**Background**

Research labs grow thin films and nanostructures on small substrates by chemical vapour deposition (CVD). A source material is evaporated and carried by gas along a tube to a hot substrate. Slow cooling after growth spoils many of these layers. The labs need a complete tube furnace CVD system with its own gas supply, vacuum and controls. The maker is a sheet-metal and machine shop that wires its own equipment.

**Goals**

- Two growth zones, each at least 180 mm long, separately controlled, at 1000 °C for hours.
- A source zone at least 90 mm long, up to 350 °C, which can stay hot while the substrate cools.
- Within 10 s of the end of growth, a 50 mm substrate at the middle of either growth zone stands in free room air. It does not move and the process space stays closed.
- One operator does this alone, with no more than 60 N.
- Below 1 Pa before gas is let in.

**Constraints**

- 60 systems a year, at a works cost of at most €12,000.
- No tool made for a single piece may cost more than €3,000.
- Floor area at most 2.1 x 0.8 m; tube axis 1.0 to 1.3 m above the floor.
- At most 320 kg. It must roll out from the wall for cleaning.
- Process tubes are 25 mm outside. Vacuum joints are KF25, with KF16 for gauges; gas lines are 1/4 inch.
- Two metered gases from regulators at up to 5 bar: argon, nitrogen, hydrogen or methane. The room provides extraction, gas detection and shut-off.
- The process space never exceeds 0.3 bar gauge.
- One 230 V single-phase circuit of 32 A feeds everything.
- Surfaces that the operator grips stay below 60 °C.
- Heating stops when its live parts can be reached without a tool.

**Design reasoning**

**Getting heat away from a sample that may not move**

The cooling demand decides the layout, so I start there. Opening a fixed furnace leaves the hot lower half under the tube. Moving the tube instead, with its flanges, takes the hoses along. With the same tube length it also needs 1860 + 480 = 2340 mm of floor, and I have 2100. So the tube stands still and the furnace slides off it.

The furnace is 590 long, and its second zone's middle lies 415 from its left end. To clear half of a 50 mm substrate there, it must move 415 + 25 = 440 mm. I give it 480. At a hand speed of 100 mm/s that takes about 5 s. A motor drive would add cost and save no time that matters, so the €12,000 limit settles it: the operator pushes.

The source must be able to stay hot, so the preheater is a second, 260 long housing on a carriage of its own. Rubber buffers keep the two housings 3 mm apart. The preheater can stay behind or follow.

The tube is quartz, 25 outside and 21 inside. Alumina stands more heat, but it expands over ten times as much and is likely to crack when it is bared at 1000 °C.

**Rails, bed and a tube that must not be touched**

Both carriages run on two supported 20 mm shafts with open ball blocks. I check the preheater for tipping. A 60 N push at its lid handle, 483 mm above the shafts, gives 29 N·m. Its 27 kg hold back only about 265 N x 58 mm = 15 N·m. Plain rollers would lift, but these blocks reach round the shaft and hold down as well.

A carriage must also stay where it is left. A sprung acetal shoe rubs on each shaft with 38 N. On dry shafts two of them give roughly 20 N of drag, which only just holds the 51 kg furnace on a slope of 1 in 25. The ball blocks are greased, so the drag must be measured and the springs chosen by it.

The bed is a ladder of 60 x 30 x 2 tube under a 5 mm deck. It spans 770 mm between the inner feet that bear. With 500 N in the middle, two beams of 53,000 mm⁴ each sag about 0.2 mm (FL³/48EI). The quartz sags about 0.5 mm under its own weight over 1670 mm. The fibre bore is 32, which leaves 3.5 mm all round, so even the sum of both leaves 2.8 mm. Errors in height must fit into that too, or be shimmed out under the pedestals. Slotted pedestal feet and brackets let the fitter align the tube sideways.

One long frame underneath would be a clumsy weldment. I use two 600 mm cube carts instead, one for gas and one for vacuum. They share one frame, so the shop welds 120 alike each year. With the bed on top, the tube lies at 1166 mm. Each cart has four castors rated at 75 kg. At the 320 kg limit the average load is 40 kg. The worst castor, with the pump and both heaters at the right, has yet to be worked out.

By its weight alone the bed would let one cart roll out from under the hot furnace. So a bracket under each end of both beams is screwed to a lug on the cart's frame. The worst pull comes when one cart is pushed while the other stands on its two brakes: at a friction of 0.7 that is 0.7 x 2 x 40 kg x 9.81 = 550 N. Even if one bracket takes it all, 52 mm below the beam, its 50 x 5 leg bends with 28.6 N·m. That gives 137 N/mm², and the steel yields at 235. It would get there with 68 kg on each braked castor, so this sum waits for the worst load as well. Upright slots let the fitter level the bed before the screws are tightened.

**Hot chambers without a mould**

Vacuum-formed heaters with the wire set in them need a mould for each size, which I cannot count on getting for €3,000. A burnt-out coil would also scrap the half. I mill the chamber halves from ceramic fibre board. The FeCrAl coils hang loose on alumina tubes that lie in bores through the board, so a coil can be changed.

Each growth zone is 200 long and has six coils in series: about 32 m of 1.7 mm wire, 21 ohms, 2.5 kW. Its surface load is 2500 W / 1706 cm² = 1.5 W/cm². The preheater zone is 100 long and takes about 0.8 kW. Furnace, preheater, vacuum cart and gas cart draw 22.3 + 3.7 + 3.4 + 0.3 = 29.7 A at 230 V. The 2.3 A that are left go when the mains runs high, so the furnace cannot be made stronger.

The fibre sits in stainless trays inside shells of 1.5 mm steel. The air gap is 67 mm at the sides and 27 mm at the ends, less at the lips along the seam, and mains fans blow through it. The lids open 65° on rear hinges with gas struts, so the tube can be laid in from above. Each lid works a switch in the coil circuit of its contactor, which cuts both poles. Separate limiters latch if a zone overheats.

**Sealing quartz and keeping its pressure low**

A tight radial seal would have to be forced over a brittle tube. My two 4 mm silicone rings at each end go into their bore unsqueezed, and only then does a gland squeeze them along the tube to 3.2 mm. The gland stops metal to metal, so the squeeze does not depend on the fitter. The tube has 1.5 mm to grow at each end. Fibre plugs shade the rings from the furnace.

Flanges are 304, turned from bar, with KF25 ends. A 10 m³/h two-stage rotary pump draws through two bellows hoses and an angle valve. On the gas side each gas has a needle valve, a flow controller and a check valve before a 316L mixing tank. At 5 bar the tank's 2 mm shell sees 0.5 x 38 / 2 = 9.5 MPa and its flat caps about 14, where 316L yields at 170. A relief valve set to 0.2 bar guards the tube, and one set to 1 bar guards the tank and its dial.

**What 60 a year asks of the pieces**

Sheet parts are laser-cut or punched and folded, so they have plain bends with reliefs and need no press tools of their own, apart from a louvre tool for the carts' side panels. Those of mild steel are coated. Frames are sawn tube. The carriages' bars are sawn from flat aluminium. Gas pipes come from one size of tube and share one bend radius. The steatite terminal bars, twelve to a machine, justify a small pressing die. Rails, castors, pump, valves, flow controllers, struts and switchgear are bought.

**Order of assembly**

The frames, bed and heater shells are welded and coated first. The carts then get castors, pump, gas train and wiring. The bed goes on the carts and is screwed to their lugs, followed by rails, pedestals, carriages and heater bases with their lower chambers. The tube is laid in with its fibre sleeves on it, and the lids go over it. Glands, rings and flanges slide on last. Then I align over the whole travel, connect the gas and test for leaks.

**Check against the brief**

- *Zones:* lengths met, since the coils wind 192, 192 and 92 mm and 180, 180 and 90 are asked. Holding 1000 °C and 350 °C over those lengths is to be tested. I estimate about 1300 °C on the furnace wire in a chamber at 1200 °C, which must be checked against its maker's limit for 1.7 mm.
- *Source hot while the substrate cools:* met by the layout, since the preheater stays behind with its own supply. Whether it holds 350 °C with the furnace gone is to be tested.
- *Substrate in free air:* met for position. The bare tube reaches 65 mm past the second zone's middle, and 25 is needed. The last 35 mm of that zone stay covered. The 10 s is to be tested; I expect about 5 s.
- *Hand force:* to be tested. I expect less than 50 N.
- *Below 1 Pa:* to be tested. The chokes are the 8 mm bores of the fibre plugs, the price of cool seals, and about as much the long 21 mm bore of the tube.
- *Below 0.3 bar:* to be tested at full flow, also with a flow controller stuck open at 5 bar, since the valve only begins to open at 0.2.
- *Floor area and axis height:* met, at 1860 x 700 mm of 2100 x 800, and at 1166 mm between 1000 and 1300.
- *Mass:* estimated at 246 kg, and nearer 274 when I add up the pieces. Both are below 320; to be weighed.
- *Rolling:* to be tested. Brackets tie the bed to both carts' frames, so a push on one cart takes the other along. The floor must be level, since the brackets are reckoned for a pull and not for a drop.
- *Interfaces:* met for 25 mm tube, KF25, KF16 and 1/4 inch gas.
- *Supply:* met at 230 V, with 29.7 of 32 A. At 253 V, which the mains may reach, the coils take 2.5 A more. That makes 32.2 A, so they need more resistance before release. The machine has four separate mains leads, and a 32 A breaker cannot protect the three thin ones. So I pack a distribution box for the wall with it. One 32 A lead joins the box to the room's circuit. The furnace's 6 mm² cord is connected straight to that lead, and each thin lead, of 1 mm², has a 10 A breaker. The box is not among the model's pieces, so the packing list must name it.
- *Gripped surfaces:* I count this as missed. Even on insulating washers I estimate 88 °C at the furnace handle, still to be tested. It needs a phenolic grip on longer stainless posts, and the latch an insulated grip; a heat run must set the sizes.
- *Live parts:* I count this as missed. An open lid cuts both poles, but with one switch and one contactor for each heater. A welded contactor would go unnoticed. Each heater needs a second lid switch with a second contactor in series, and a start only when both contactors have dropped out. The units on its 180 mm rail take 148 and a contactor takes 45, so the second one's place and the new wiring have to be worked out.
- *Tool limit and works cost:* not costed. Release needs quotes for the louvre tool and the die, and a full sum of parts and hours. The hand drive, the shared cart frame and the milled fibre help to keep both limits. Over 1600 separate pieces make assembly time the main risk.

The strength of the whole machine also remains to be proved by a load test. With hydrogen or methane, safety rests on the room's extraction and shut-off, because the gas cart has no detector of its own.

**Not yet safe to grip or to open**

The model that follows does not yet have the changes named under gripped surfaces and live parts. Both hold up its release, because each can hurt someone. The coils also still lack the added resistance named under supply.

design.py (build123d, millimetres) builds the pieces and their assembly, and ends with product, the parts list, where each made piece names the folder of its shop programs. Its other words: bodies: what moves as one, the first standing still; joins: how the copies of a body hold; joints: a tree, each at 0 in the pose drawn; stops: copies that meet at the end of a range; loops: pins that close a linkage; followers: pushed along until they touch; order: each copy with the way it comes from, and how far; show: about six seconds of the product at work; yearly: how many are made in a year; spec: the ratings, loads, sizes and flows of such a product; drives: what moves each axis; tools: tool points with their payload; harnesses: wires and cables with their ends, holds and runs, cut to length. Part 1 of 8:

FILE: design.py
"""Sliding split-tube furnace CVD system: a two-zone furnace and a preheater on a rail bed, over a gas cart and a vacuum cart."""

import math
from collections import defaultdict, namedtuple
from contextlib import contextmanager

from build123d import *


# Holes
CLEAR = {3: 3.4, 4: 4.5, 5: 5.5, 6: 6.6, 8: 9}
CLINCH_HOLE = {3: 4.2, 4: 5.4, 5: 6.4, 6: 8.7}
SLEEVE_H = 1.7  # a hole that is drawn out and tapped gives 2 mm sheet more thread than a nut has
COUNTERSINK = {5: 11.2}  # for ISO 10642 heads
TAPPING_PILOT, TAPPING_CLEAR = 2.8, 4  # for 3.5 tapping screws
SMALL_PILOT = 2.3  # for 2.9 tapping screws
CORE = {3: 2.5, 4: 3.3, 5: 4.2, 6: 5}
WELD_VENT = 3  # lets the air out of a tube that is welded shut
WELD_NUT_HOLE = 10.5  # centres the collar of a DIN 929 M8 weld nut
BUTTON_HOLE, LAMP_HOLE, ROCKER_CUT, INLET_CUT = 22.3, 16.3, (22, 28.5), (27.5, 32)
M12_HOLE, M20_HOLE = 12.3, 20.3  # for glands, nipples, fuse holders and switches
DIN_CUT = {48: 45, 96: 92}  # IEC 61554 cut-outs, by the size of the bezel

# Carts; a cart's origin is on the floor under its middle
CART, CART_X, CART_Y, CART_Z = 600, 568, 30, 100
CART_TOP, CART_MID = CART_Z + CART, CART_Z + CART / 2
CART_TUBE, CART_WALL = 30, 1.5
OPENING = CART - 2 * CART_TUBE
POST_AT = (CART - CART_TUBE) / 2
PANEL, PANEL_T, PANEL_FLANGE, PANEL_SCREW = OPENING - 2, 1.2, 10, 255
TOP_T, TAB, TAB_T, TOP_TAB_T, TAB_POST = 2, 30, 3, 4, (7.1, 12)
FLOOR_T = 2
FLOOR_Z = CART_Z + CART_TUBE + FLOOR_T
LOUVRE, LOUVRE_PITCH, LOUVRE_COUNT = (100, 12, 5), (165, 20), (3, 21)
PAD, PAD_T, CASTOR_AT, CASTOR_HOLES = 88, 6, 255, (61.5, 51.5)
CASTOR_H, WHEEL_D, WHEEL_W, CASTOR_TRAIL = CART_Z - PAD_T, 75, 30, 30
CASTOR_TURNS = {"gas": (226, 90, -22, 110), "vacuum": (100, 132, 125, 90)}  # the way each wheel trails
POWER_INLET, REAR_STUD = (190, 200), (130, 170)  # on the rear panel
FLOOR_STUD, FRONT_STUD = (200, -240), (170, 350)  # earth studs
FLOOR_BLADE, SIDE_BLADE, BLADE_H = (245, -255), (-240, 200), 11  # earth tabs for the side panels: (x, y) and (y, z)
CLIP_D, CLIP_T, CLIP_SCREW = 6, 1.2, 11  # nylon P-clip
FEED_X, FEED_CLIPS_Y = 268, (160, 30, -90)  # the vacuum cart's inlet wires on the floor
PUMP_CLIPS_Y = (0, -90)  # the pump's cord, at the floor's other side
FLOOR_CLIP_SCREWS = [(side * (FEED_X - CLIP_SCREW), y) for side, places in ((1, FEED_CLIPS_Y), (-1, PUMP_CLIPS_Y)) for y in places]

# Switchgear plate of both carts; places on it are (x, height over the floor)
GEAR_W, GEAR_H, GEAR_FOOT, GEAR_T = 460, 290, 40, 2
GEAR_STANDS = {"gas": Rot(0, 0, 90) * Pos(0, -170), "vacuum": Pos(0, -140)}  # each faces a panel that no pipe passes: the gas cart's right side, the vacuum cart's front
GEAR_SCREWS = [(x, GEAR_FOOT - 15) for x in (-195, 0, 195)]  # in its foot
GEAR_RAIL, GEAR_BOARD = (25, 145), (-180, 145)
DUCT, DUCT_T, DUCT_L, DUCT_X, DUCT_SLOT, DUCT_PITCH, DUCT_SPAN = 40, 1.5, 360, 40, 8, 20, 240
DUCT_Z = {side: GEAR_RAIL[1] + side * DUCT_SPAN / 2 for side in (-1, 1)}
RISER_X, RISER_L = DUCT_X + (DUCT_L - DUCT) / 2, DUCT_SPAN - DUCT
FLOW_SOCKETS_X, FLOW_CLIP_Z = (-15, 15), 270  # on the interface board's upper edge
FLOW_CLIPS = [(GEAR_BOARD[0] + x, FLOW_CLIP_Z) for x in FLOW_SOCKETS_X]
BOARD_SOCKETS_X = (-19, 13)  # on its lower edge
SUPPLY_PINS = ("+24V", "0V", "CLOSE1", "CLOSE2")  # the interface board's sockets
MODULE_PINS = ("+24V", "0V", "AO1", "AO2", "AI1", "AI2", "0V")
FLOW_PINS = {5: "+V{}", 9: "0V", 8: "SET{}", 2: "FLOW{}", 10: "0V", 12: "SHUT{}"}  # by the pin of the flow controller's D-sub 15

# Gas cart: places on the front panel are (x from its middle, z)
VALVES_X, VALVE_Z, VALVE_HOLE, VALVE_OPEN = (-180, -90, 90), 616, 14.5, 3 * 360
DIAL_AT, DIAL_HOLE, DIAL_PCD = (187, 613), 64, 75
GAS_INLETS_X, GAS_INLET_Z, UNION_HOLE = (108, 172), 524, 11.5
GAS_FUSE, GAS_ROCKER, LEAD_PORT, LEAD_CUT = (146, 446), (206, 446), (-251, 431), (10, 16)
LOOM_Z = 395  # the wires behind both front panels
GAS_TIES = [(235, LOOM_Z)]
HANK_AT, HANK_OUT, HANK_R, HANK_TIES, USB_AT, USB_LEAN = (-240, 317), 14, 38, (140, 315), (-283, 324), 29
POD_X, POD_W, POD_Z, POD_H, POD_TOP, POD_TILT = -112, 248, 576, 188, 10, 8
SCREEN, SCREEN_CUT = (226, 163), (215, 152)
SCREEN_SOCKETS, GAS_DECK_TIES = (20, -66), [(40, -30), (40, -6), (10, -78), (10, -56)]  # the ties hold the leads of the flow controllers and of the screen
GAS_OUTLET = (-235, VALVE_Z)  # on the rear panel
GAS_VENT, TANK_VENT, TEE_PORT = (32, VALVE_Z), DIAL_AT, 27  # one relief valve guards the quartz tube, one the tank and its dial; they blow off at the rear
GAS_DECK_Z, GAS_DECK_X, GAS_DECK_Y, GAS_DECK_T, GAS_DECK_FOOT = 400, (-210, 104), (-90, 230), 1.5, 24
GAS_DECK_SCREWS = [(x, y) for x in (GAS_DECK_X[0] - 14, GAS_DECK_X[1] + 14) for y in (-60, 100)]
MFC_Y, MFC_L, MFC_H, MFC_AXIS, MFC_FEET = -20, 124, 140, 12.7, ((-9, -34.5), (9, 34.5))  # MFC foot
TANK_D, TANK_L, TANK_WALL, TANK_CAP, TANK_X, TANK_Y, TANK_PORT = 80, 140, 2, 10, 50, 160, 12
TANK_DROP, TANK_SKIRT, GAS_BORE = TANK_D / 2 - MFC_AXIS, 2, 4.5
TANK_PORTS = [(TANK_PORT, TANK_DROP), (-TANK_PORT, TANK_DROP)]
STRAP_X, STRAP_SCREW, STRAP_T = (TANK_X - 40, TANK_X + 40), 54, 1.5
PIPE_D, PIPE_WALL, PIPE_R, PIPE_IN = 6.35, 0.9, 15, 15.2  # 1/4 inch tube; it enters a double-ferrule fitting by 0.60 inch, to the shoulder
PIPE_WAY = PIPE_IN + 3
PIPE_BORE = PIPE_D - 2 * PIPE_WALL
VALVE_PORT, VALVE_SHOULDER, VALVE_BAR, CHECK_L, UNION_IN, UNION_OUT, CONNECTOR_L = 32, 13, 55, 60, 26, 22, 24

# Vacuum cart
VAC_LAMP, VAC_ROCKERS, READOUT_AT = (-108, 556), ((-149, 486), (-68, 486)), (113, 518)
VAC_TIES = [(x, LOOM_Z) for x in (235, 110, -15)]
PUMP_Y, PUMP_FEET, PUMP_H, PUMP_AXIS, PUMP_INLET, PUMP_EXHAUST = 140, (240, 170), 265, 88, 185, 100
PUMP_CORD = (-120, -44, PUMP_AXIS + 85)  # leaves the terminal box
MOUNT_H, DRIP, DRIP_T = 20, (500, 230, 15), 1.2
PUMP_Z = FLOOR_Z + DRIP_T + MOUNT_H
BULKHEAD_AT, BULKHEAD_L, BULKHEAD_PCD, BULKHEAD_T = (222, 228), 88, 60, 4
BULKHEAD_UP, BULKHEAD_COLLAR = 32, 41
EXHAUST_PORT, GAUGE_GLAND = (PUMP_EXHAUST, 640), (245, 560)  # on the rear panel
HOSE_BORE, HOSE_D, HOSE_R, HOSE_GRIP, NIPPLE_L = 14, 19, 65, 22, 32  # exhaust hose

# Bed
BED_L, BED_W, BED_Z, BED_TOP = 1810, 430, 737, 830
BED_TUBE, BED_WALL, DECK_T, COVER_T = (60, 30), 2, 5, 1.5
DECK_Z = BED_Z + BED_TUBE[1] + DECK_T
COVER_CREASE, COVER_LEAN, COVER_LIP, COVER_BAR = 803, 10, 20, (3, 10)
BOND_STUD, BOND_STUD_L = (380, 170), 35  # takes the room's bonding lead
FEET_X, FEET_Y, BUSH_D = [385 * k for k in range(-2, 3)], 183, 20
BUSH_SHANK, BUSH_L, BUSH_COLLAR = BUSH_D - 0.2, BED_TUBE[1] - 0.5, (24, 2)
BED_LUG, BED_LUG_SCREWS, BED_LUG_Z = (50, 24, 6), [(-15, 0), (15, 0)], CART_TOP - CART_TUBE / 2  # on the carts' side rails
BED_BRACKET, BED_BRACKET_X = (50, 45, 66, 5), CART_X + CART / 2 + BED_LUG[2]  # width, reach, drop and thickness; ties the bed to a cart, so that neither cart can roll away
CROSS_X = (-870, -600, -300, 300, 600, 870)
RAIL_L, RAIL_Y, SHAFT_D, SHAFT_H, RAIL_FOOT = 1500, 130, 20, 27, 5
RAIL_HOLES = [(150 * k - 675, y) for k in range(10) for y in (-15, 15)]
SHAFT_Z = DECK_Z + SHAFT_H
BLOCK_L, BLOCK_TOP, BLOCK_HOLES = 50, 23, 35
BAR_W, BAR_T = 50, 12
Carriage = namedtuple("Carriage", "body bar ends blocks yoke drag striker_y")  # each heater has its own; places are along x
FURNACE_CARRIAGE = Carriage("carriage", "Carriage bar", ends=(-388, 192), blocks=(-325, 125), yoke=172, drag=-220, striker_y=-10)
PREHEATER_CARRIAGE = Carriage("preheater carriage", "Short carriage bar", ends=(-651, -398), blocks=(-584, -456), yoke=-631, drag=-520, striker_y=-38)
BAR_BUFFER_D, BAR_BUFFER_L, BAR_BUFFER_STUD = 10, FURNACE_CARRIAGE.ends[0] - PREHEATER_CARRIAGE.ends[1], 10  # keeps the two housings apart
YOKE_W, YOKE_T, YOKE_SCREW = 40, 10, 16  # the cross bar ties both carriage bars and takes the knock of the stops
TRAVEL = 480
DRAG_D, DRAG_PLAY, DRAG_L, DRAG_BORE, DRAG_SOLE = 14, 0.15, 22, 9.5, 6  # a sprung shoe rubs on each shaft: 20 N keep a carriage where it is left
SPRING_WIRE, SPRING_D, SPRING_COILS, SPRING_FREE = 1.2, 9, 7, 26  # 38 N as fitted
SPRING_FITTED = BLOCK_TOP + BAR_T - SHAFT_D / 2 - DRAG_SOLE
SET_STOP_X, SET_STOP_L, SET_STOP = 727, 20, (44, -13, 17)  # width, and its faces under and over the shaft's axis
END_STOP, END_STOP_SCREW, END_STOP_SEAT, BUFFER_L, BUFFER_Z = (20, 40, 20), 13, 15, 15, 11
STRIKER, STRIKER_SCREW, STRIKER_THREAD = (40, 25, 36), 11, 14  # under the cross bar
LOOP_FIXED, LOOP_MOVING, LOOP_L = (65, 92), (-128, -82), 670  # the supply cord rolls in a U between two clamps under the furnace
CLAMP_D, CLAMP_T, CLAMP_W, CLAMP_SCREW, CLAMP_FOOT = 16, 2, 12, 17, 1.6  # rubber-lined P-clamp
GLIDE_X, GLIDE_Y, GLIDE_STEP, GLIDE_LANE, GLIDE_WALL, GLIDE_T = (-370, 370), (-96, 103), 5, 60, 24, 1  # the tray that it glides in
BED_GLAND, GLAND_PLATE, GLAND_PLATE_T = (185, 720), (44, 52), 2  # M20 gland under the rear beam
DECK_SLOT, DECK_SLOT_AT, BED_STUD = (84, 24), (125, LOOP_FIXED[1]), (135, 55)  # where the cord comes up
CARRIER_T, CARRIER_L, CARRIER_H, CARRIER_W = 4, 44, 56, 28
PRE_LOOP_FIXED, PRE_LOOP_L, PRE_CARRIED = (-396, 92), 485, 3  # the preheater's cord rolls in a U that points the same way, to a clamp so high beside its striker
PRE_GLIDE_X, PRE_GLIDE_Y, PRE_GLIDE_WALL, PRE_GLIDE_R = (-740, -388), (-16.5, GLIDE_Y[1]), 12, 4  # its tray, whose round corners bed the cord
PRE_CLAMP_D, PRE_CLAMP_T, PRE_CLAMP_SCREW, PRE_CLAMP_POST = 6.5, 1.5, 11, 10  # a post carries the moving clamp over the tray's wall
PRE_SLOT, PRE_SLOT_AT, PRE_GLAND_X, GLIDE_NOTCH = (50, 20), (-360, PRE_LOOP_FIXED[1]), -290, (-330, 76)  # where its cord comes up

# Pedestals; their pieces are drawn for the right end, x from the inner face
PED_X, PED_L, PED_W, PED_TOP, PED_CHAMFER, PED_T, PED_FOOT_T = 747, 150, 180, 1040, 31, 2, 5
PED_H = PED_TOP - DECK_Z
PED_BOLTS = [(x, y) for x in (32, 80) for y in (-55, 55)]
PED_COVER_T, PED_COVER_SCREWS = 1.2, [(y, z) for y in (-80, 80) for z in (70, PED_H - PED_CHAMFER - 10)]
BRACKET_X, BRACKET_TOP_X, BRACKET_END, BRACKET_W, BRACKET_TOP_W, BRACKET_H = 47, 91, 146, 160, 50, 88
BRACKET_BOLTS = [(62, -45), (62, 45)]
GAUGE_TIE = (50, 930)  # on the right pedestal's outer face
PIPE_CLAMP, PIPE_CLAMP_PLATE, PIPE_CLAMP_Z = (36, 30, 27), 3, 990  # DIN 3015; holds the gas line behind the left pedestal
PIPE_CLAMP_AXIS, PIPE_CLAMP_SCREWS, PIPE_CLAMP_NUT, PIPE_CLAMP_SEAT = PIPE_CLAMP_PLATE + PIPE_CLAMP[2] / 2, [(-10, 0), (10, 0)], 9, 7

# Tube and flanges; a flange's origin is on the tube's axis, where its ports cross
AXIS_Z, TUBE_D, TUBE_WALL, TUBE_L = 1166, 25, 2, 1710
FLANGE_X, FLANGE_D, FLANGE_MOUTH, FLANGE_NECK, FLANGE_END, FLANGE_EDGE = 868, 42, -36, 31, 44, 1
SEAL_BORE, SEAL_CORD, SPACER_L, GLAND_NOSE, TUBE_SEAT, SEAL_LEAD_IN = 33, 4, 7, 4, 26, (1, 2)  # quick coupling for 25 tube; slack rings slip into the bore
SPACER_CONE, SPACER_GAP = 3, 2  # each ring lies between the tube, a flat face and a 45 degree cone of the spacer
SEAL_SQUEEZED = 0.8 * SEAL_CORD  # with the gland's ears home on the flange's
SEAL_DEPTH = GLAND_NOSE + 2 * SPACER_GAP + SPACER_L
SEAT_END, SEAL_PILOT = TUBE_L / 2 + 1.5 - FLANGE_X, SEAL_BORE - 0.2  # the tube has room to grow
GLAND_D, GLAND_L, GLAND_EDGE = 40, 40, 1.5
GLAND_BORE = 26.8  # the sleeve stays clear of a tube that sags or lies askew
EAR_T, EAR_PCD, EAR_W, EAR_RING = 5, 56, 11, 46
SADDLE, SADDLE_TOP, SADDLE_SCREW, SADDLE_THREAD = (46, 36), -19, 13, 10
SADDLE_RELIEF, SADDLE_RELIEF_R = (-6, 6.5, -32), 7  # the inner corner of the notch under the pump stub's weld
SOCKET_PLAY = 0.1  # round a stub that is welded in
DIAL_BOSS_D, DIAL_BORE, G_QUARTER, G_PITCH, G_CORE, G_DEPTH, G_FLOOR = 18, 5, 13.16, 1.337, 11.8, 10, 12.2  # G1/4 gauge socket, EN 837-1
DIAL_THREAD, DIAL_SEAL = 11, (11, 5.4, 3.2)  # the stem's end crushes a copper ring on the socket's floor, and its square stays clear
PORT_FLOOR, SIDE_PORT, GAUGE_PORT, DIAL_PORT, PURGE_Y = 15, 46, 50, 60, 63
VENT_VALVE_X, VENT_VALVE_OUT, VENT_VALVE_RISE = -9, 90, 10  # leans away from the pump stub, so that a spanner swings round its nut
PUMP_PORT, PUMP_PORT_X, PUMP_PORT_DIP = 110, 14.5, 12  # behind the right flange
KF = {16: (30, 17.2, 20, 16), 25: (40, 26.2, 28, 24)}  # KF flange: rim, recess, tube, bore
KF_RIM, KF_RECESS, KF_WEB, KF_CORD, KF_SLOPE = 3, 2.5, 3.9, 5, math.tan(math.radians(15))
ANGLE_LEG, ANGLE_LIFT = 50, 8  # KF25 angle valve
PLUG_X, PLUG_L, PLUG_D, PLUG_BORE, PLUG_EDGE, BOAT_L, BOAT_D, BOAT_WALL, BOAT_END_R = 785, 40, 20.5, 8, 1, 60, 17, 1.5, 5
TUBE_FLOOR = TUBE_WALL - TUBE_D / 2
PLUG_WIRE_D, PLUG_WIRE_R, PLUG_PLAY, PLUG_CRANK, PLUG_HOOK, PLUG_SHANK = 1.5, 2, 2, 2.5, 8, 9  # the last three are heights over the tube's axis

# Heaters; a heater's origin is on the tube's axis, in the middle of its length
Heater = namedtuple("Heater", "name carriage x length outer window window_z zones zone wire coil turns slot coil_tube newtons fans sinks rail_x limiters fuse "
                              "ties rear_ties link_x hatch hatch_x leads drops glands switch_x cutouts stud floor_stud")
FURNACE = Heater(
    "Furnace", FURNACE_CARRIAGE, x=-98, length=590, outer=1, window=(398, 158), window_z=-228, zones=(-120, 120), zone=200,
    wire=1.7, coil=30, turns=56.5, slot=36, coil_tube=27,  # coil is the diameter of the wire's centre line
    newtons=320, fans=(-130, 130), sinks=(-130, 130), rail_x=-127.5, limiters=((260, -212), (260, -280)), fuse=(-273, -288),
    ties=(-110, -10, 60, 170), rear_ties=(-220, 245), link_x=110, hatch=(-197, 215), hatch_x=10,
    leads=(-170, 170), drops=(-45, 45), glands=(-20, 20), switch_x=230, cutouts=(-190, 190), stud=(85, -265), floor_stud=(-233, 90))
PREHEATER = Heater(
    "Preheater", PREHEATER_CARRIAGE, x=-526, length=260, outer=-1, window=(163, 80), window_z=-213, zones=(0,), zone=100,
    wire=0.7, coil=14.5, turns=59.5, slot=19, coil_tube=13,
    newtons=160, fans=(8,), sinks=(18,), rail_x=-6, limiters=((-97, -240),), fuse=(-97, -298),
    ties=(30,), rear_ties=(-95,), link_x=112, hatch=(-55, 100), hatch_x=78,
    leads=(65,), drops=(-62,), glands=(80,), switch_x=95, cutouts=(-70,), stud=(-27, -192), floor_stud=(112, 85))
HEATERS = (FURNACE, PREHEATER)
HEATER_W, SHELL_T, SEAM, LID_H, LID_CREASE, LID_TOP_W = 380, 1.5, 1, 174, 139, 300
BASE_Z = SHAFT_Z + BLOCK_TOP + BAR_T - AXIS_Z
BASE_FLOOR_T = 2
BASE_FLOOR = BASE_Z + BASE_FLOOR_T
LIP, LEDGE, LEDGE_Z = 20, 14, 13
STRIP_T, STRIP_SCREW_Y = 2, HEATER_W / 2 - LIP - LEDGE / 2 - 1
STRIP_SCREW_END, STRIP_SCREW_PITCH = 28, 140
FIBRE_W, FIBRE_H, FIBRE_END, THROAT_D, NECK_D = 240, 115, 30, 32, 90
ROOM_W, ROOM_H, ROOM_R, RIB_D, RIB_L, RIB_Z = 128, 44, 8, 8, 237, -27
TRAY_T, TRAY_BRIM, TRAY_BEARER = 1.5, 14, (16, 5)
FIBRE_REBATE, BRIM_SCREW_END, BRIM_SCREW_Y = 10, 25, 129.5  # the strips reach into a rebate along each side of a chamber half, and hold it in its tray
NECK_SEAT, NECK_SEAT_D, NECK_EDGE, FIBRE_EDGE = 20, NECK_D + 0.3, 8, 2
SLEEVE_RIM = (104, NECK_SEAT + 1, NECK_SEAT + FIBRE_END - LIP - 1)  # diameter, from and to: it lies between the chamber and the end wall's lips
COIL_PITCH, COIL_Z = 44, -52
COIL_END, COIL_TAIL, TAIL_HOLE, TIP_DEPTH = 4, 17, 7, 8
LEAD_OUT_D, LEAD_OUT_L, LEAD_OUT_SOCKET, LEAD_OUT_PLAY = 3, 75, 6, 0.1  # a coil's cold end, with under a fifth of its surface load
ALUMINA_WALL, ALUMINA_PLAY, COIL_TUBE_GROWTH = 2, 0.5, 2.8  # coil tubes and ribs lie loose in their bores; a tube has so much room to grow for each zone
COILS = [(k * COIL_PITCH, COIL_Z) for k in (-1, 0, 1)]
TERMINAL_BAR, TERMINAL_SCREW, TERMINAL_D, TERMINAL_L, TERMINAL_SEAT = (18, 136, 10), 60, 8, 30, 5
BARREL_SCREWS = (-8, 4 - TERMINAL_L)  # one bears on the coil's lead-out, one on the lead or link
LINK_D, LINK_R, LINK_IN, LINK_OUT = 3, 5, 7, 7  # joins two coils' terminals
PROBE_X, PROBE_Z, PROBE_D, PROBE_L, PROBE_THREAD, PROBE_HEAD = 20, -28, 5, 180, 8, 20  # enters through the rear wall, beside a zone's middle
PROBE_HOLE, PROBE_GLAND_Z, PROBE_TIE_Y = PROBE_D + 1.5, -145, 105
SHIELD_Z, SHIELD_W, SHIELD_T = -166.5, 310, 1
HATCH_Z, HATCH_H, HATCH_LAP = -250, 128, 14
FAN, FAN_T, FAN_HOLES = 120, 38, 105
SINK, SINK_Y, RELAY_HOLES, RELAY_Z, BASE_RAIL_Y = (70, 80, 40), 100, 47.6, 50, -33  # a heat sink stands on end, and its relay faces the hatch
SINK_BACK, SINK_THREAD, SINK_SCREWS, RELAY_SCREWS = 10, 11, [(-20, -7), (20, -7)], [(-RELAY_HOLES / 2, RELAY_Z), (RELAY_HOLES / 2, RELAY_Z)]
TRUNK_Y, HATCH_TIE_Y, CORNER_LANE = {-1: -110, 1: 41}, 135, 18  # wires pass between a post and the end wall in the corner lane
BREAKER_AT, BREAKER_CUT, BREAKER_HOLES = (-232, HATCH_Z), (32, 36), (19, 52.4)  # the furnace's main switch, in its rear wall
ZONE_FUSES = [(-273, -250), (-273, -212)]  # in the furnace's rear wall
LEAD_Y, LEAD_D, LEAD_Z, LEAD_FORK_Y = 147, 16, 161.5, 88  # the coils' leads pass the rear strips in bushes
CLEAT_D, CLEAT_T, CLEAT_BACK, CLEAT_Y, CLEAT_Z, LID_STUD = 8.5, 0.8, 100, 114, -80, (40, 125)  # x counts back from the bush
SWITCH_Y, ROD_D, ROD_THREAD = -142, 8, 6  # the lid switch hangs under the heat shield and is pressed by a rod
ROD_GUIDE, LID_PIN = (12, 25), (4, 32)  # the rod ends down in a guide, out of a finger's reach, where a pin of the lid meets it
CUTOUT_Y, CUTOUT_HOLES, CUTOUT_EAR = -110, 24, 0.6  # a bimetal switch on the heat shield under each zone trips if the fans fail
DRIVE_TIE, TIE_SLOT, TIE_BRIDGE = (-45, 60), (7, 3), 8  # holds the far zone's drive pair under the heat shield
PAIR_LANES_Y, PAIR_TIE_END = (20, 40), 90  # each thermocouple's pair to its limiter is tied under the heat shield too
VENT_W, VENT_END, VENT_LAP, VENT_T, VENT_D, VENT_PITCH = 250, 38, 16, 1, 7, 13
BAFFLE_T, BAFFLE_POST, BAFFLE_PLAY = 1, 8, 1  # hangs under the vent plate, between its holes and the live terminals
COLLAR, COLLAR_EDGE, COLLAR_SEAT, COLLAR_SCREWS = (150, 68, 20), 2, 5.5, ((-60, 22), (60, 22), (0, 57))
HINGE_Y, HINGE_END, HINGE_T, HINGE_HOLES = HEATER_W / 2 + 7, 65, 2.5, (36, 28)
HINGE_ANGLE, HINGE_ANGLE_T, HINGE_ANGLE_HOLE = 25, 5, 14  # leads the hinges' load to the end walls
BUMPER_D, BUMPER_HOLE, BUMPER_END = 10, 5, 40  # the shut lid bears on two bumpers on the base's lip, which spare the fibre
LID_OPEN = 65
STAY_R, STAY_W, STAY_T, STAY_GAP, STAY_PIN_ANGLE, STAY_SCREW_ANGLES = 62, 30, 4, 1, -20, (18, 64)  # angles about the hinge, up from the seam
STAY_BUSH, STAY_HEAD, STAY_PLAY = (10, 5.5), (18, 3), 0.5  # diameter and length of the bush's two steps
FASCIA_DEPTH, FASCIA_BRIM = 12, 20
STRUT_TOP, STRUT_FOOT, STRUT_RISE = (106, 84), (110, -114), 18  # (y, z) of the balls
DOUBLER_T, DOUBLER_R = 6, 3  # plates inside the outer ends spread the load of strut and stay
LID_DOUBLER = [(92, 10), (149, 10), (162, 46), (181, 46), (181, 68), (118, 98), (92, 98)]
BASE_DOUBLER = [(96, -128), (150, -128), (150, -10), (96, -10)]
HANDLE_L, HANDLE_D, HANDLE_OUT, HANDLE_Z, HANDLE_HOLES = 128, 16, 30, 116, 116
HANDLE_PAD = 2  # insulating washers on both sides of the sheet keep the handle cool
HANDLE_SCREWS = [(side * HANDLE_HOLES / 2, HANDLE_Z) for side in (-1, 1)]
LATCH_W, LATCH_PIVOT, LATCH_OPEN, LATCH_SCREWS, KEEPER_SCREWS = 32, (30, 7), 45, ((0, 24), (0, 40)), ((-5, -18), (5, -18))
ZONE_LAMPS, CONTROLLERS = ((-136, -203), (-50, -203)), ((21, -231), (149, -231))
SELECTOR_AT, STOP_AT, START_AT = (-135, -262), (-92, -262), (-49, -262)
PRE_START, PRE_ROCKER, PRE_CONTROLLER = (-49, -231), (-5, -231), (46, -214)
BOARD, BOARD_T, BOARD_HOLES, STANDOFF_H, STANDOFF_HOLE, INTERLOCK_AT = (80, 100), 1.6, (70, 90), 10, 4.2, (180, BASE_RAIL_Y)
INTERLOCK_SOCKETS = {  # rear or front edge, place along it, nets
    "J1": (1, -24, ("N", "N", "READY", "RUN", "RUN")),  # neutral; the contactor's coil and holding contact
    "J2": (-1, -25.5, ("RUN", "READY", "READY", "SAFE", "L_ON")),  # start, stop, selector
    "J3": (-1, 2, ("L_ON", "N", "SAFE", "ALARM")),  # first controller: supply, alarm contact
    "J4": (-1, 27, ("L_ON", "N", "ALARM", "LID")),  # second controller
    "J5": (1, 30, ("LID", "GUARD")),  # lid switch
    "J6": (1, 7, ("L_FANS", "L_FANS", "N", "N")),
}
DIN_H, DIN_T, DIN_RAILS = 7.5, 1, {"Long DIN rail": 300, "Short DIN rail": 180}  # 35 mm top-hat rail

X, Y, Z = Vector(1, 0, 0), Vector(0, 1, 0), Vector(0, 0, 1)
CUT = Mode.SUBTRACT


# Features that the pieces share. Each acts on the BuildPart that is open.

def grid(dx, dy, x=0, y=0):
    """The four corners of a rectangular hole pattern."""
    return [(x + i * dx / 2, y + j * dy / 2) for i in (-1, 1) for j in (-1, 1)]


def ring(pcd, count, start=90, x=0, y=0):
    """The places on a bolt circle."""
    angles = [math.radians(start + 360 * k / count) for k in range(count)]
    return [(x + pcd / 2 * math.cos(a), y + pcd / 2 * math.sin(a)) for a in angles]


def both_sides(half):
    """An outline from its half at positive or negative first coordinates."""
    return [*half, *[(-u, v) for u, v in reversed(half)]]


def outline(points):
    return Face(Wire.make_polygon([(u, v, 0) for u, v in points]))


def prism(section, start, end, plane=Plane.XY, mode=Mode.ADD, at=((0, 0),)):
    """Extrudes a section (a face, a sketch or corner points) between two heights over a plane, at each of the places."""
    face = outline(section) if isinstance(section, list) else section.face()
    feature = Solid.extrude(face, Z * (end - start))
    with Locations(*[plane.location * Pos(u, v, start) for u, v in at]):
        add(feature, mode=mode)


def block(x0, x1, y0, y1, z0, z1, mode=Mode.ADD):
    with Locations(((x0 + x1) / 2, (y0 + y1) / 2, (z0 + z1) / 2)):
        Box(abs(x1 - x0), abs(y1 - y0), abs(z1 - z0), mode=mode)


def slab(size, start, end, at=((0, 0),), plane=Plane.XY, r=0, mode=Mode.ADD):
    """Rectangular pads or windows, with corners of radius r."""
    with BuildSketch() as section:
        RectangleRounded(*size, r) if r else Rectangle(*size)
    prism(section.sketch, start, end, plane, mode, at)


def boss(d, start, end, at=((0, 0),), plane=Plane.XY, mode=Mode.ADD):
    with BuildSketch() as section:
        Circle(d / 2)
    prism(section.sketch, start, end, plane, mode, at)


def holes(d, start, end, at=((0, 0),), plane=Plane.XY):
    boss(d, start, end, at, plane, CUT)


def blind_threads(d, depth, at, plane):
    """Tapped holes that enter a face on the plane; the core runs on past the thread."""
    holes(d, -depth, 0, at, plane)
    holes(CORE[d], -depth - 3 * (d - CORE[d]), 0, at, plane)


def drawn_threads(at, t, back):
    """M4 threads in sheet, with sleeves drawn out of its back face, which looks to -z."""
    boss(4 + t, back - SLEEVE_H, back, at)
    holes(4, back - SLEEVE_H, back + t, at)


def slots(size, start, end, at, plane=Plane.XY, angle=0):
    with BuildSketch() as section:
        SlotOverall(*size, rotation=angle)
    prism(section.sketch, start, end, plane, CUT, at)


def hexagon(flats, start, end, plane=Plane.XY, mode=Mode.ADD):
    with BuildSketch() as section:
        RegularPolygon(flats / 2, 6, major_radius=False)
    prism(section.sketch, start, end, plane, mode)


def turned(profile, plane=Plane.XY, mode=Mode.ADD):
    """Revolves (radius, height) points about a plane's normal."""
    revolve(plane * (Plane.XZ * outline(profile)), Axis(plane.origin, plane.z_dir), mode=mode)


def rounded_path(points, radii):
    """Lines through points, with an arc of the given radius at each corner."""
    edges, last = [], points[0]
    for a, b, c, r in zip(points, points[1:], points[2:], radii):
        u, v = (b - a).normalized(), (c - b).normalized()
        half = math.radians(u.get_angle(v)) / 2
        start, end = b - u * r * math.tan(half), b + v * r * math.tan(half)
        if (start - last).length > 1e-6:
            edges.append(Edge.make_line(last, start))
        edges.append(Edge.make_three_point_arc(start, b + (v - u).normalized() * r * (1 / math.cos(half) - 1), end))
        last = end
    return [*edges, Edge.make_line(last, points[-1])]


def folded(points, t, radii=None):
    """The section of a folded sheet. The points follow one face, the metal lies to their left; inside radii are t unless given."""
    face = [Vector(u, v) for u, v in points]
    ways = [(b - a).normalized() for a, b in zip(face, face[1:])]
    lefts = [Z.cross(way) for way in ways]
    back = [p + (m + n) * (t / (1 + m.dot(n))) for p, m, n in zip(face, [lefts[0], *lefts], [*lefts, lefts[-1]])]
    outside = [u.cross(v).Z > 0 for u, v in zip(ways, ways[1:])]
    radii = radii or [t] * len(outside)
    edges = rounded_path(face, [r + t * o for r, o in zip(radii, outside)]) + rounded_path(back, [r + t * (not o) for r, o in zip(radii, outside)])
    return Face(Wire([*edges, Edge.make_line(face[0], back[0]), Edge.make_line(face[-1], back[-1])]))


def toward(way, at=(0, 0, 0)):
    """A plane whose normal points that way."""
    return Plane(origin=at, z_dir=way, x_dir=Y if abs(Vector(way).X) > 0.9 else X)


def box_tube(w, h, wall, start, end, plane):
    slab((w, h), start, end, plane=plane, r=1.5 * wall)
    slab((w - 2 * wall, h - 2 * wall), start, end, plane=plane, r=0.5 * wall, mode=CUT)


def kf_port(size, length, plane):
    """A KF flange with its face on the plane, looking along its normal, and its tube behind."""
    rim, recess, tube, bore = KF[size]
    back = KF_RIM + KF_SLOPE * (rim - tube) / 2
    turned([(bore / 2, -KF_RECESS), (recess / 2, -KF_RECESS), (recess / 2, 0), (rim / 2, 0), (rim / 2, -KF_RIM), (tube / 2, -back), (tube / 2, -length), (bore / 2, -length)], plane)


def ferrule_end(start, mouth, plane):
    """A 1/4 inch double-ferrule end with its nut, along the plane's normal."""
    boss(11, start, mouth - 12, plane=plane)
    hexagon(14.3, mouth - 12, mouth - 1.5, plane)
    boss(12, mouth - 1.5, mouth, plane=plane)
    holes(PIPE_D, mouth - PIPE_IN, mouth, plane=plane)


def bent_tube(points, d, bore, *radii):
    points = [Vector(p) for p in points]
    path = Wire(rounded_path(points, radii * (len(points) - 2)))
    with BuildSketch(Plane(origin=points[0], z_dir=points[1] - points[0])) as section:
        Circle(d / 2)
        if bore:
            Circle(bore / 2, mode=CUT)
    sweep(section.sketch, path)


# Carts. A panel's outer face lies on z = 0 and looks to +z, with y up.

def on_front(*places):
    return [(x, z - CART_MID) for x, z in places]


def on_rear(*places):
    return [(-x, z - CART_MID) for x, z in places]


def pan(w, h, depth, t):
    """A sheet with its face on z = 0 and four flanges folded down."""
    for across, along, plane in ((w, h, Plane.XZ), (h, w, Plane.YZ)):
        prism(folded(both_sides([(across / 2, -depth), (across / 2, 0)]), t), -along / 2 + 2 * t, along / 2 - 2 * t, plane)


def make_cart_post():
    with BuildPart() as post:
        box_tube(CART_TUBE, CART_TUBE, CART_WALL, 0, CART - TOP_T, Plane.XY)
        holes(WELD_VENT, 0, CART_TUBE, [(0, CART_TUBE / 2)], Plane.YZ)
    return post.part


def make_post_cap():
    with BuildPart() as cap:
        slab((CART_TUBE, CART_TUBE), 0, TOP_T, r=1.5 * CART_WALL)
    return cap.part


def make_cart_rail():
    with BuildPart() as rail:
        box_tube(CART_TUBE, CART_TUBE, CART_WALL, -OPENING / 2, OPENING / 2, Plane.YZ)
        holes(WELD_VENT, 0, CART_TUBE, plane=Plane.ZX)
    return rail.part


def corner_tab(hole, t):
    half = TAB / 2
    with BuildPart() as tab:
        prism([(half, half), (-half, half), (-half, -half + 10), (-half + 10, -half), (half, -half)], -t, 0)
        holes(hole, -t, 0)
    return tab.part


def make_panel_tab():
    return corner_tab(TAB_POST[0], TAB_T)


def make_top_tab():
    return corner_tab(4, TOP_TAB_T)


def make_castor_pad():
    with BuildPart() as pad:
        slab((PAD, PAD), 0, PAD_T, r=4)
        holes(6, 0, PAD_T, grid(*CASTOR_HOLES))
    return pad.part


FLOOR_THREADS = [tuple((stand * Pos(*at)).position)[:2] for stand in GEAR_STANDS.values() for at in GEAR_SCREWS] + GAS_DECK_SCREWS + FLOOR_CLIP_SCREWS


def make_cart_floor():  # one hole pattern serves both carts
    side = OPENING + 28
    with BuildPart() as floor:
        slab((side, side), 0, FLOOR_T)
        slab((CART_TUBE + 1, CART_TUBE + 1), 0, FLOOR_T, grid(2 * POST_AT, 2 * POST_AT), mode=CUT)
        drawn_threads(FLOOR_THREADS, FLOOR_T, 0)
        holes(CLEAR[8], 0, FLOOR_T, grid(*PUMP_FEET, y=PUMP_Y))
    return floor.part


PANEL_SCREWS = grid(2 * PANEL_SCREW, 2 * PANEL_SCREW)


def cart_panel():
    """The blank of all upright panels."""
    pan(PANEL, PANEL, PANEL_FLANGE, PANEL_T)
    holes(CLEAR[4], -PANEL_T, 0, PANEL_SCREWS)


def louvre():
    """One hood: it stands open along its lower edge and falls to the other three."""
    long, wide, high = LOUVRE
    with BuildPart() as hood:
        for drop, mode in ((0, Mode.ADD), (PANEL_T, CUT)):
            with BuildPart(mode=mode):
                prism(both_sides([(long / 2, -PANEL_T - drop), (long / 2, -drop), (long / 2 - high, high - drop)]), -wide / 2, wide / 2, Plane.XZ)
                prism([(-wide / 2, -PANEL_T - drop), (wide / 2, -PANEL_T - drop), (wide / 2, -drop), (-wide / 2, high - drop)], -long / 2, long / 2, Plane.YZ, Mode.INTERSECT)
    return hood.part


def make_side_panel():
    hood = louvre()
    with BuildPart() as panel:
        cart_panel()
        with GridLocations(*LOUVRE_PITCH, *LOUVRE_COUNT):
            Box(*LOUVRE, mode=CUT)
            add(hood)
    return panel.part


POD = Pos(POD_X, POD_Z - CART_MID, POD_TOP) * Rot(-POD_TILT, 0, 0) * Pos(0, -POD_H / 2, 0)
DIAL_SCREWS = ring(DIAL_PCD, 3, 83)


def make_gas_front_panel():
    (dial_x, dial_y), = on_front(DIAL_AT)
    with BuildPart() as panel:
        cart_panel()
        holes(VALVE_HOLE, -PANEL_T, 0, on_front(*[(x, VALVE_Z) for x in VALVES_X]))
        holes(DIAL_HOLE, -PANEL_T, 0, on_front(DIAL_AT))
        holes(SMALL_PILOT, -PANEL_T, 0, [(dial_x + x, dial_y + y) for x, y in DIAL_SCREWS])
        holes(UNION_HOLE, -PANEL_T, 0, on_front(*[(x, GAS_INLET_Z) for x in GAS_INLETS_X]))
        holes(M12_HOLE, -PANEL_T, 0, on_front(GAS_FUSE))
        slab(ROCKER_CUT, -PANEL_T, 0, on_front(GAS_ROCKER), mode=CUT)
        slab(LEAD_CUT, -PANEL_T, 0, on_front(LEAD_PORT), mode=CUT)
        slab((POD_W - 14, POD_H - 14), -PANEL_T, 0, on_front((POD_X, POD_Z - POD_H / 2 - 2)), r=4, mode=CUT)  # behind the pod
    return panel.part


def make_screen_pod():
    with BuildPart() as pod:
        pan(POD_W, POD_H, 45, PANEL_T)
        split(bisect_by=Plane(POD.inverse()), keep=Keep.TOP)
        slab(SCREEN_CUT, -PANEL_T, 0, mode=CUT)
    return pod.part


def make_gas_rear_panel():
    with BuildPart() as panel:
        cart_panel()
        holes(UNION_HOLE, -PANEL_T, 0, on_rear(GAS_OUTLET, GAS_VENT, TANK_VENT))
        slab(INLET_CUT, -PANEL_T, 0, on_rear(POWER_INLET), mode=CUT)
    return panel.part


def make_vacuum_front_panel():
    with BuildPart() as panel:
        cart_panel()
        holes(LAMP_HOLE, -PANEL_T, 0, on_front(VAC_LAMP))
        slab(ROCKER_CUT, -PANEL_T, 0, on_front(*VAC_ROCKERS), mode=CUT)
        slab((DIN_CUT[96], DIN_CUT[96]), -PANEL_T, 0, on_front(READOUT_AT), mode=CUT)
    return panel.part


def make_vacuum_rear_panel():
    with BuildPart() as panel:
        cart_panel()
        holes(M20_HOLE, -PANEL_T, 0, on_rear(EXHAUST_PORT))
        holes(M12_HOLE, -PANEL_T, 0, on_rear(GAUGE_GLAND))
        slab(INLET_CUT, -PANEL_T, 0, on_rear(POWER_INLET), mode=CUT)
    return panel.part


def top_panel():
    slab((PANEL, PANEL), -TOP_T, 0, r=2)
    holes(CLEAR[4], -TOP_T, 0, PANEL_SCREWS)


def make_gas_top_panel():
    with BuildPart() as panel:
        top_panel()
    return panel.part


BULKHEAD_SCREWS = ring(BULKHEAD_PCD, 3, 90, *BULKHEAD_AT)


def make_vacuum_top_panel():
    with BuildPart() as panel:
        top_panel()
        holes(BULKHEAD_COLLAR + 3, -TOP_T, 0, [BULKHEAD_AT])  # passes a KF25 flange
        holes(CLINCH_HOLE[4], -TOP_T, 0, BULKHEAD_SCREWS)
    return panel.part


def rail_screws(x, length, y=0):
    return [(x - 0.3 * length, y), (x + 0.3 * length, y)]


DUCT_SCREWS = [*[place for z in DUCT_Z.values() for place in rail_screws(DUCT_X, DUCT_L, z)], *[(x, z) for z, x in rail_screws(GEAR_RAIL[1], RISER_L, RISER_X)]]
GEAR_THREADS = rail_screws(GEAR_RAIL[0], DIN_RAILS["Long DIN rail"], GEAR_RAIL[1]) + DUCT_SCREWS + [(x + CLIP_SCREW, z) for x, z in FLOW_CLIPS]


def make_gear_plate():  # carries the switchgear on its +z face; foot and side flanges are folded back
    half, relief = GEAR_W / 2, 2 * GEAR_T
    with BuildPart() as plate:
        prism(folded([(GEAR_H, 0), (0, 0), (0, -GEAR_FOOT)], GEAR_T), relief - half, half - relief, Plane.YZ)
        prism(folded(both_sides([(half, -GEAR_FOOT), (half, 0)]), GEAR_T), -GEAR_H, -relief, Plane.XZ)
        holes(CLEAR[4], -GEAR_T, 0, [(x, -y) for x, y in GEAR_SCREWS], Plane.XZ)
        drawn_threads(GEAR_THREADS, GEAR_T, -GEAR_T)
        holes(STANDOFF_HOLE, -GEAR_T, 0, grid(*BOARD_HOLES, *GEAR_BOARD))
    return plate.part


def din_rail(length):  # EN 60715 top-hat rail
    with BuildPart() as rail:
        prism(folded(both_sides([(-17.5, DIN_H - DIN_T), (-13.5, DIN_H - DIN_T), (-13.5, 0)]), DIN_T), -length / 2, length / 2, Plane.YZ)
        holes(CLEAR[4], 0, DIN_T, rail_screws(0, length))
    return rail.part


def make_long_din_rail():
    return din_rail(DIN_RAILS["Long DIN rail"])


def make_short_din_rail():
    return din_rail(DIN_RAILS["Short DIN rail"])


def bare_board():
    with BuildPart() as board:
        slab(BOARD, 0, BOARD_T, r=2)
        holes(3.2, 0, BOARD_T, grid(*BOARD_HOLES))
    return board.part


def make_interface_board():  # feeds the flow controllers and carries their signals
    return bare_board()


def make_interlock_board():  # joins lid switch and alarm contacts in the contactor's coil circuit
    return bare_board()


STRAP_SCREWS = [(x, TANK_Y + y) for x in STRAP_X for y in (-STRAP_SCREW, STRAP_SCREW)]
MFC_SCREWS = [(x + dx, MFC_Y + dy) for x in VALVES_X[:2] for dx, dy in MFC_FEET]


def make_gas_deck():
    high, (left, right), t = GAS_DECK_Z - FLOOR_Z, GAS_DECK_X, GAS_DECK_T
    with BuildPart() as deck:
        prism(folded([(right + GAS_DECK_FOOT, t), (right, t), (right, high), (left, high), (left, t), (left - GAS_DECK_FOOT, t)], t), -GAS_DECK_Y[1], -GAS_DECK_Y[0], Plane.XZ)
        holes(CLEAR[4], 0, high, GAS_DECK_SCREWS + MFC_SCREWS)
        holes(TAPPING_PILOT, 0, high, STRAP_SCREWS)
    return deck.part

def make_tank_shell():
    half = TANK_L / 2 - TANK_CAP
    with BuildPart() as shell:
        boss(TANK_D, -half, half)
        holes(TANK_D - 2 * TANK_WALL, -half, half)
    return shell.part


def make_tank_cap():  # its skirt matches the shell's wall for a butt weld
    with BuildPart() as cap:
        boss(TANK_D, -TANK_CAP, 0)
        chamfer(cap.edges().sort_by(Axis.Z)[-1], 1)
        holes(TANK_D - 2 * TANK_WALL, -TANK_CAP, -TANK_CAP + TANK_SKIRT)
        holes(GAS_BORE, -TANK_CAP, 0, TANK_PORTS)
    return cap.part


def make_tank_strap():
    r, t, foot = TANK_D / 2, STRAP_T, STRAP_SCREW + 8
    with BuildPart() as strap:
        prism(folded(both_sides([(-foot, 0), (-r, 0), (-r, TANK_D)]), t, [t, r, r, t]), -10, 10, Plane.YZ)
        holes(TAPPING_CLEAR, 0, t, [(0, -STRAP_SCREW), (0, STRAP_SCREW)])
    return strap.part


# Gas pipes lie in the gas cart's coordinates
VALVE_Y = -CART / 2 + PANEL_T + VALVE_SHOULDER
VALVE_SEAT = VALVE_PORT - PIPE_IN
UNION_SEAT = CART / 2 - UNION_IN + PIPE_IN
TANK_SEAT = TANK_L / 2 + CONNECTOR_L - PIPE_IN
FLOW_Z, TANK_OUT_Z = GAS_DECK_Z + MFC_AXIS, GAS_DECK_Z + TANK_D / 2 + TANK_DROP
CHECK_Y = MFC_Y + MFC_L / 2
TEE_Y, TEE_SEAT = TANK_Y - TANK_PORT, TEE_PORT - PIPE_IN
TEE, TANK_TEE = (Vector(x, TEE_Y, z) for x, z in (GAS_VENT, TANK_VENT))
VALVE_TURN, CROSSING_Z, FEED_Y, DIAL_DEPTH = 58, 570, -120, 55


def inlet_run(channel, y):
    start, valve = GAS_INLETS_X[channel], VALVES_X[channel]
    turn = valve + VALVE_TURN
    return [(start, -UNION_SEAT, GAS_INLET_Z), (start, y, GAS_INLET_Z), (start, y, CROSSING_Z), (turn, y, CROSSING_Z),
            (turn, y, VALVE_Z), (turn, VALVE_Y, VALVE_Z), (valve + VALVE_SEAT, VALVE_Y, VALVE_Z)]


def mix_run(x, y):
    return [(x, CHECK_Y + CHECK_L - PIPE_IN, FLOW_Z), (x, y, FLOW_Z), (TANK_X - TANK_SEAT, y, FLOW_Z)]


def outlet_run(side, across):
    x, y = VALVES_X[2], TANK_Y + TANK_PORT
    return [(TANK_X + TANK_SEAT, y, TANK_OUT_Z), (side, y, TANK_OUT_Z), (side, across, TANK_OUT_Z), (x, across, TANK_OUT_Z),
            (x, across, VALVE_Z), (x, VALVE_Y + VALVE_SEAT, VALVE_Z)]


def line_run(back, level):  # from the cart to the left flange, behind the pedestal
    x, end, riser = GAS_OUTLET[0], CART_X - FLANGE_X, PED_W / 2 + PIPE_CLAMP_AXIS - CART_Y
    return [(x, CART / 2 + UNION_OUT - PIPE_IN, VALVE_Z), (x, back, VALVE_Z), (x, back, level), (end, riser, level),
            (end, riser, AXIS_Z), (end, PORT_FLOOR + CONNECTOR_L - PIPE_IN - CART_Y, AXIS_Z)]


PIPE_RUNS = {  # the corners of each centre line
    "First inlet pipe": inlet_run(0, y=-180),
    "Second inlet pipe": inlet_run(1, y=-225),
    "Feed pipe": [(0, VALVE_Y + VALVE_SEAT, VALVE_Z), (0, FEED_Y, VALVE_Z), (0, FEED_Y, FLOW_Z), (0, MFC_Y - MFC_L / 2 + PIPE_IN, FLOW_Z)],
    "First mix pipe": mix_run(VALVES_X[0], TANK_Y + TANK_PORT),
    "Second mix pipe": mix_run(VALVES_X[1], TANK_Y - TANK_PORT),
    "Riser pipe": [(TANK_X + TANK_SEAT, TEE_Y, TANK_OUT_Z), (TANK_TEE.X, TEE_Y, TANK_OUT_Z), TANK_TEE - Z * TEE_SEAT],
    "Dial pipe": [TANK_TEE - Y * TEE_SEAT, (TANK_TEE.X, -CART / 2 + DIAL_DEPTH - PIPE_IN, TANK_TEE.Z)],
    "Outlet pipe": outlet_run(side=215, across=-90),
    "Delivery pipe": [(VALVES_X[2] - VALVE_SEAT, VALVE_Y, VALVE_Z), (TEE.X, VALVE_Y, VALVE_Z), TEE - Y * TEE_SEAT],
    "Branch pipe": [TEE - X * TEE_SEAT, (GAS_OUTLET[0], TEE_Y, VALVE_Z), (GAS_OUTLET[0], UNION_SEAT, VALVE_Z)],
    "Vent pipe": [TEE + Y * (TEE_SEAT + CHECK_L), (TEE.X, UNION_SEAT, VALVE_Z)],
    "Gas line": line_run(back=CART / 2 + 50, level=900),
}


def gas_pipe(name):
    with BuildPart() as pipe:
        bent_tube(PIPE_RUNS[name], PIPE_D, PIPE_BORE, PIPE_R)
    return pipe.part


def make_first_inlet_pipe():
    return gas_pipe("First inlet pipe")


def make_second_inlet_pipe():
    return gas_pipe("Second inlet pipe")


def make_feed_pipe():
    return gas_pipe("Feed pipe")


def make_first_mix_pipe():
    return gas_pipe("First mix pipe")


def make_second_mix_pipe():
    return gas_pipe("Second mix pipe")


def make_riser_pipe():
    return gas_pipe("Riser pipe")


def make_dial_pipe():
    return gas_pipe("Dial pipe")


def make_outlet_pipe():
    return gas_pipe("Outlet pipe")


def make_delivery_pipe():
    return gas_pipe("Delivery pipe")


def make_branch_pipe():
    return gas_pipe("Branch pipe")


def make_vent_pipe():
    return gas_pipe("Vent pipe")


def make_gas_line():
    return gas_pipe("Gas line")


def make_drip_tray():  # drawn upside down
    with BuildPart() as tray:
        pan(*DRIP, DRIP_T)
        holes(CLEAR[8], -DRIP_T, 0, grid(*PUMP_FEET))
    return tray.part


def make_vacuum_bulkhead():  # KF25 flange at both ends; the plate passes over one and is welded to the collar
    with BuildPart() as bulkhead:
        boss(BULKHEAD_COLLAR, 0, BULKHEAD_T)
        kf_port(25, BULKHEAD_UP, toward(Z, (0, 0, BULKHEAD_UP)))
        kf_port(25, BULKHEAD_L - BULKHEAD_UP, toward(-Z, (0, 0, BULKHEAD_UP - BULKHEAD_L)))
        holes(KF[25][3], 0, BULKHEAD_T)
    return bulkhead.part


def make_bulkhead_plate():
    with BuildPart() as plate:
        boss(BULKHEAD_PCD + 14, 0, BULKHEAD_T)
        holes(BULKHEAD_COLLAR + 0.2, 0, BULKHEAD_T)
        holes(CLEAR[4], 0, BULKHEAD_T, ring(BULKHEAD_PCD, 3))
    return plate.part


# Bed

END_STOP_GAP = STRIKER[0] / 2 + BUFFER_L + END_STOP[0] / 2
END_STOPS = [(c.yoke + x, c.striker_y) for c, x in ((FURNACE_CARRIAGE, -END_STOP_GAP), (FURNACE_CARRIAGE, TRAVEL + END_STOP_GAP), (PREHEATER_CARRIAGE, -END_STOP_GAP))]
END_STOP_SCREWS = [(x, y + side * END_STOP_SCREW) for x, y in END_STOPS for side in (-1, 1)]
RAIL_SCREWS = [(x, side * RAIL_Y + y) for side in (-1, 1) for x, y in RAIL_HOLES]
DECK_NUTS = [(side * (PED_X + x), y) for side in (-1, 1) for x, y in PED_BOLTS]
CLAMP_AXIS = CLAMP_D / 2 + CLAMP_T
LOOP_Z = DECK_Z + GLIDE_T + CLAMP_AXIS
CORD_ANCHORS = [(LOOP_FIXED[0], LOOP_FIXED[1] - CLAMP_SCREW), (PRE_LOOP_FIXED[0], PRE_LOOP_FIXED[1] - PRE_CLAMP_SCREW)]
PRE_CLAMP_AXIS = PRE_CLAMP_D / 2 + PRE_CLAMP_T
STRIKER_SIDE, STRIKER_SIDE_THREAD = Plane((0, STRIKER[1] / 2, PRE_CARRIED - STRIKER[2]), x_dir=Z, z_dir=Y), 9
GLIDE_SCREWS = [(GLIDE_X[0] + 10, y) for y in (GLIDE_Y[0] + 15, GLIDE_NOTCH[1] - 15)] + [(x, GLIDE_Y[0] + GLIDE_LANE - 10) for x in (LOOP_FIXED[0], GLIDE_X[1] - 10)]
PRE_GLIDE_SCREWS = [(PRE_GLIDE_X[0] + 8, PRE_GLIDE_Y[0] + 10), (PRE_LOOP_FIXED[0], PRE_GLIDE_Y[1] - 45)]  # where the cord never comes
DECK_THREADS = CORD_ANCHORS + GLIDE_SCREWS + PRE_GLIDE_SCREWS
CARRIER_Y, CARRIED_Z = LOOP_MOVING[1] + CLAMP_AXIS, LOOP_Z + 4
CARRIER_THREADS = [(-13, -18), (13, -18)]
CARRIER_SCREWS = [(LOOP_MOVING[0] - FURNACE.x + x, CARRIER_Y + y) for x, y in CARRIER_THREADS]
FLOOR_GLANDS, CARRIAGE_STUD = {"Furnace": (75, -42), "Preheater": (-66, 70)}, (60, -10)


def floor_screws(h):
    return grid(h.length - 50, 2 * RAIL_Y)


def make_bed_beam():
    with BuildPart() as beam:
        box_tube(*BED_TUBE, BED_WALL, -BED_L / 2 + COVER_T, BED_L / 2 - COVER_T, Plane.YZ)
        holes(BUSH_D, -BED_TUBE[1], BED_TUBE[1], [(x, 0) for x in FEET_X])
        holes(WELD_VENT, -BED_TUBE[1], 0, [(CROSS_X[1], 0)])  # clear of the brackets
    return beam.part


def make_bed_cross_tube():
    half = FEET_Y - BED_TUBE[0] / 2
    with BuildPart() as tube:
        box_tube(*BED_TUBE, BED_WALL, -half, half, Plane.YZ)
        holes(WELD_VENT, -BED_TUBE[1], 0)
    return tube.part
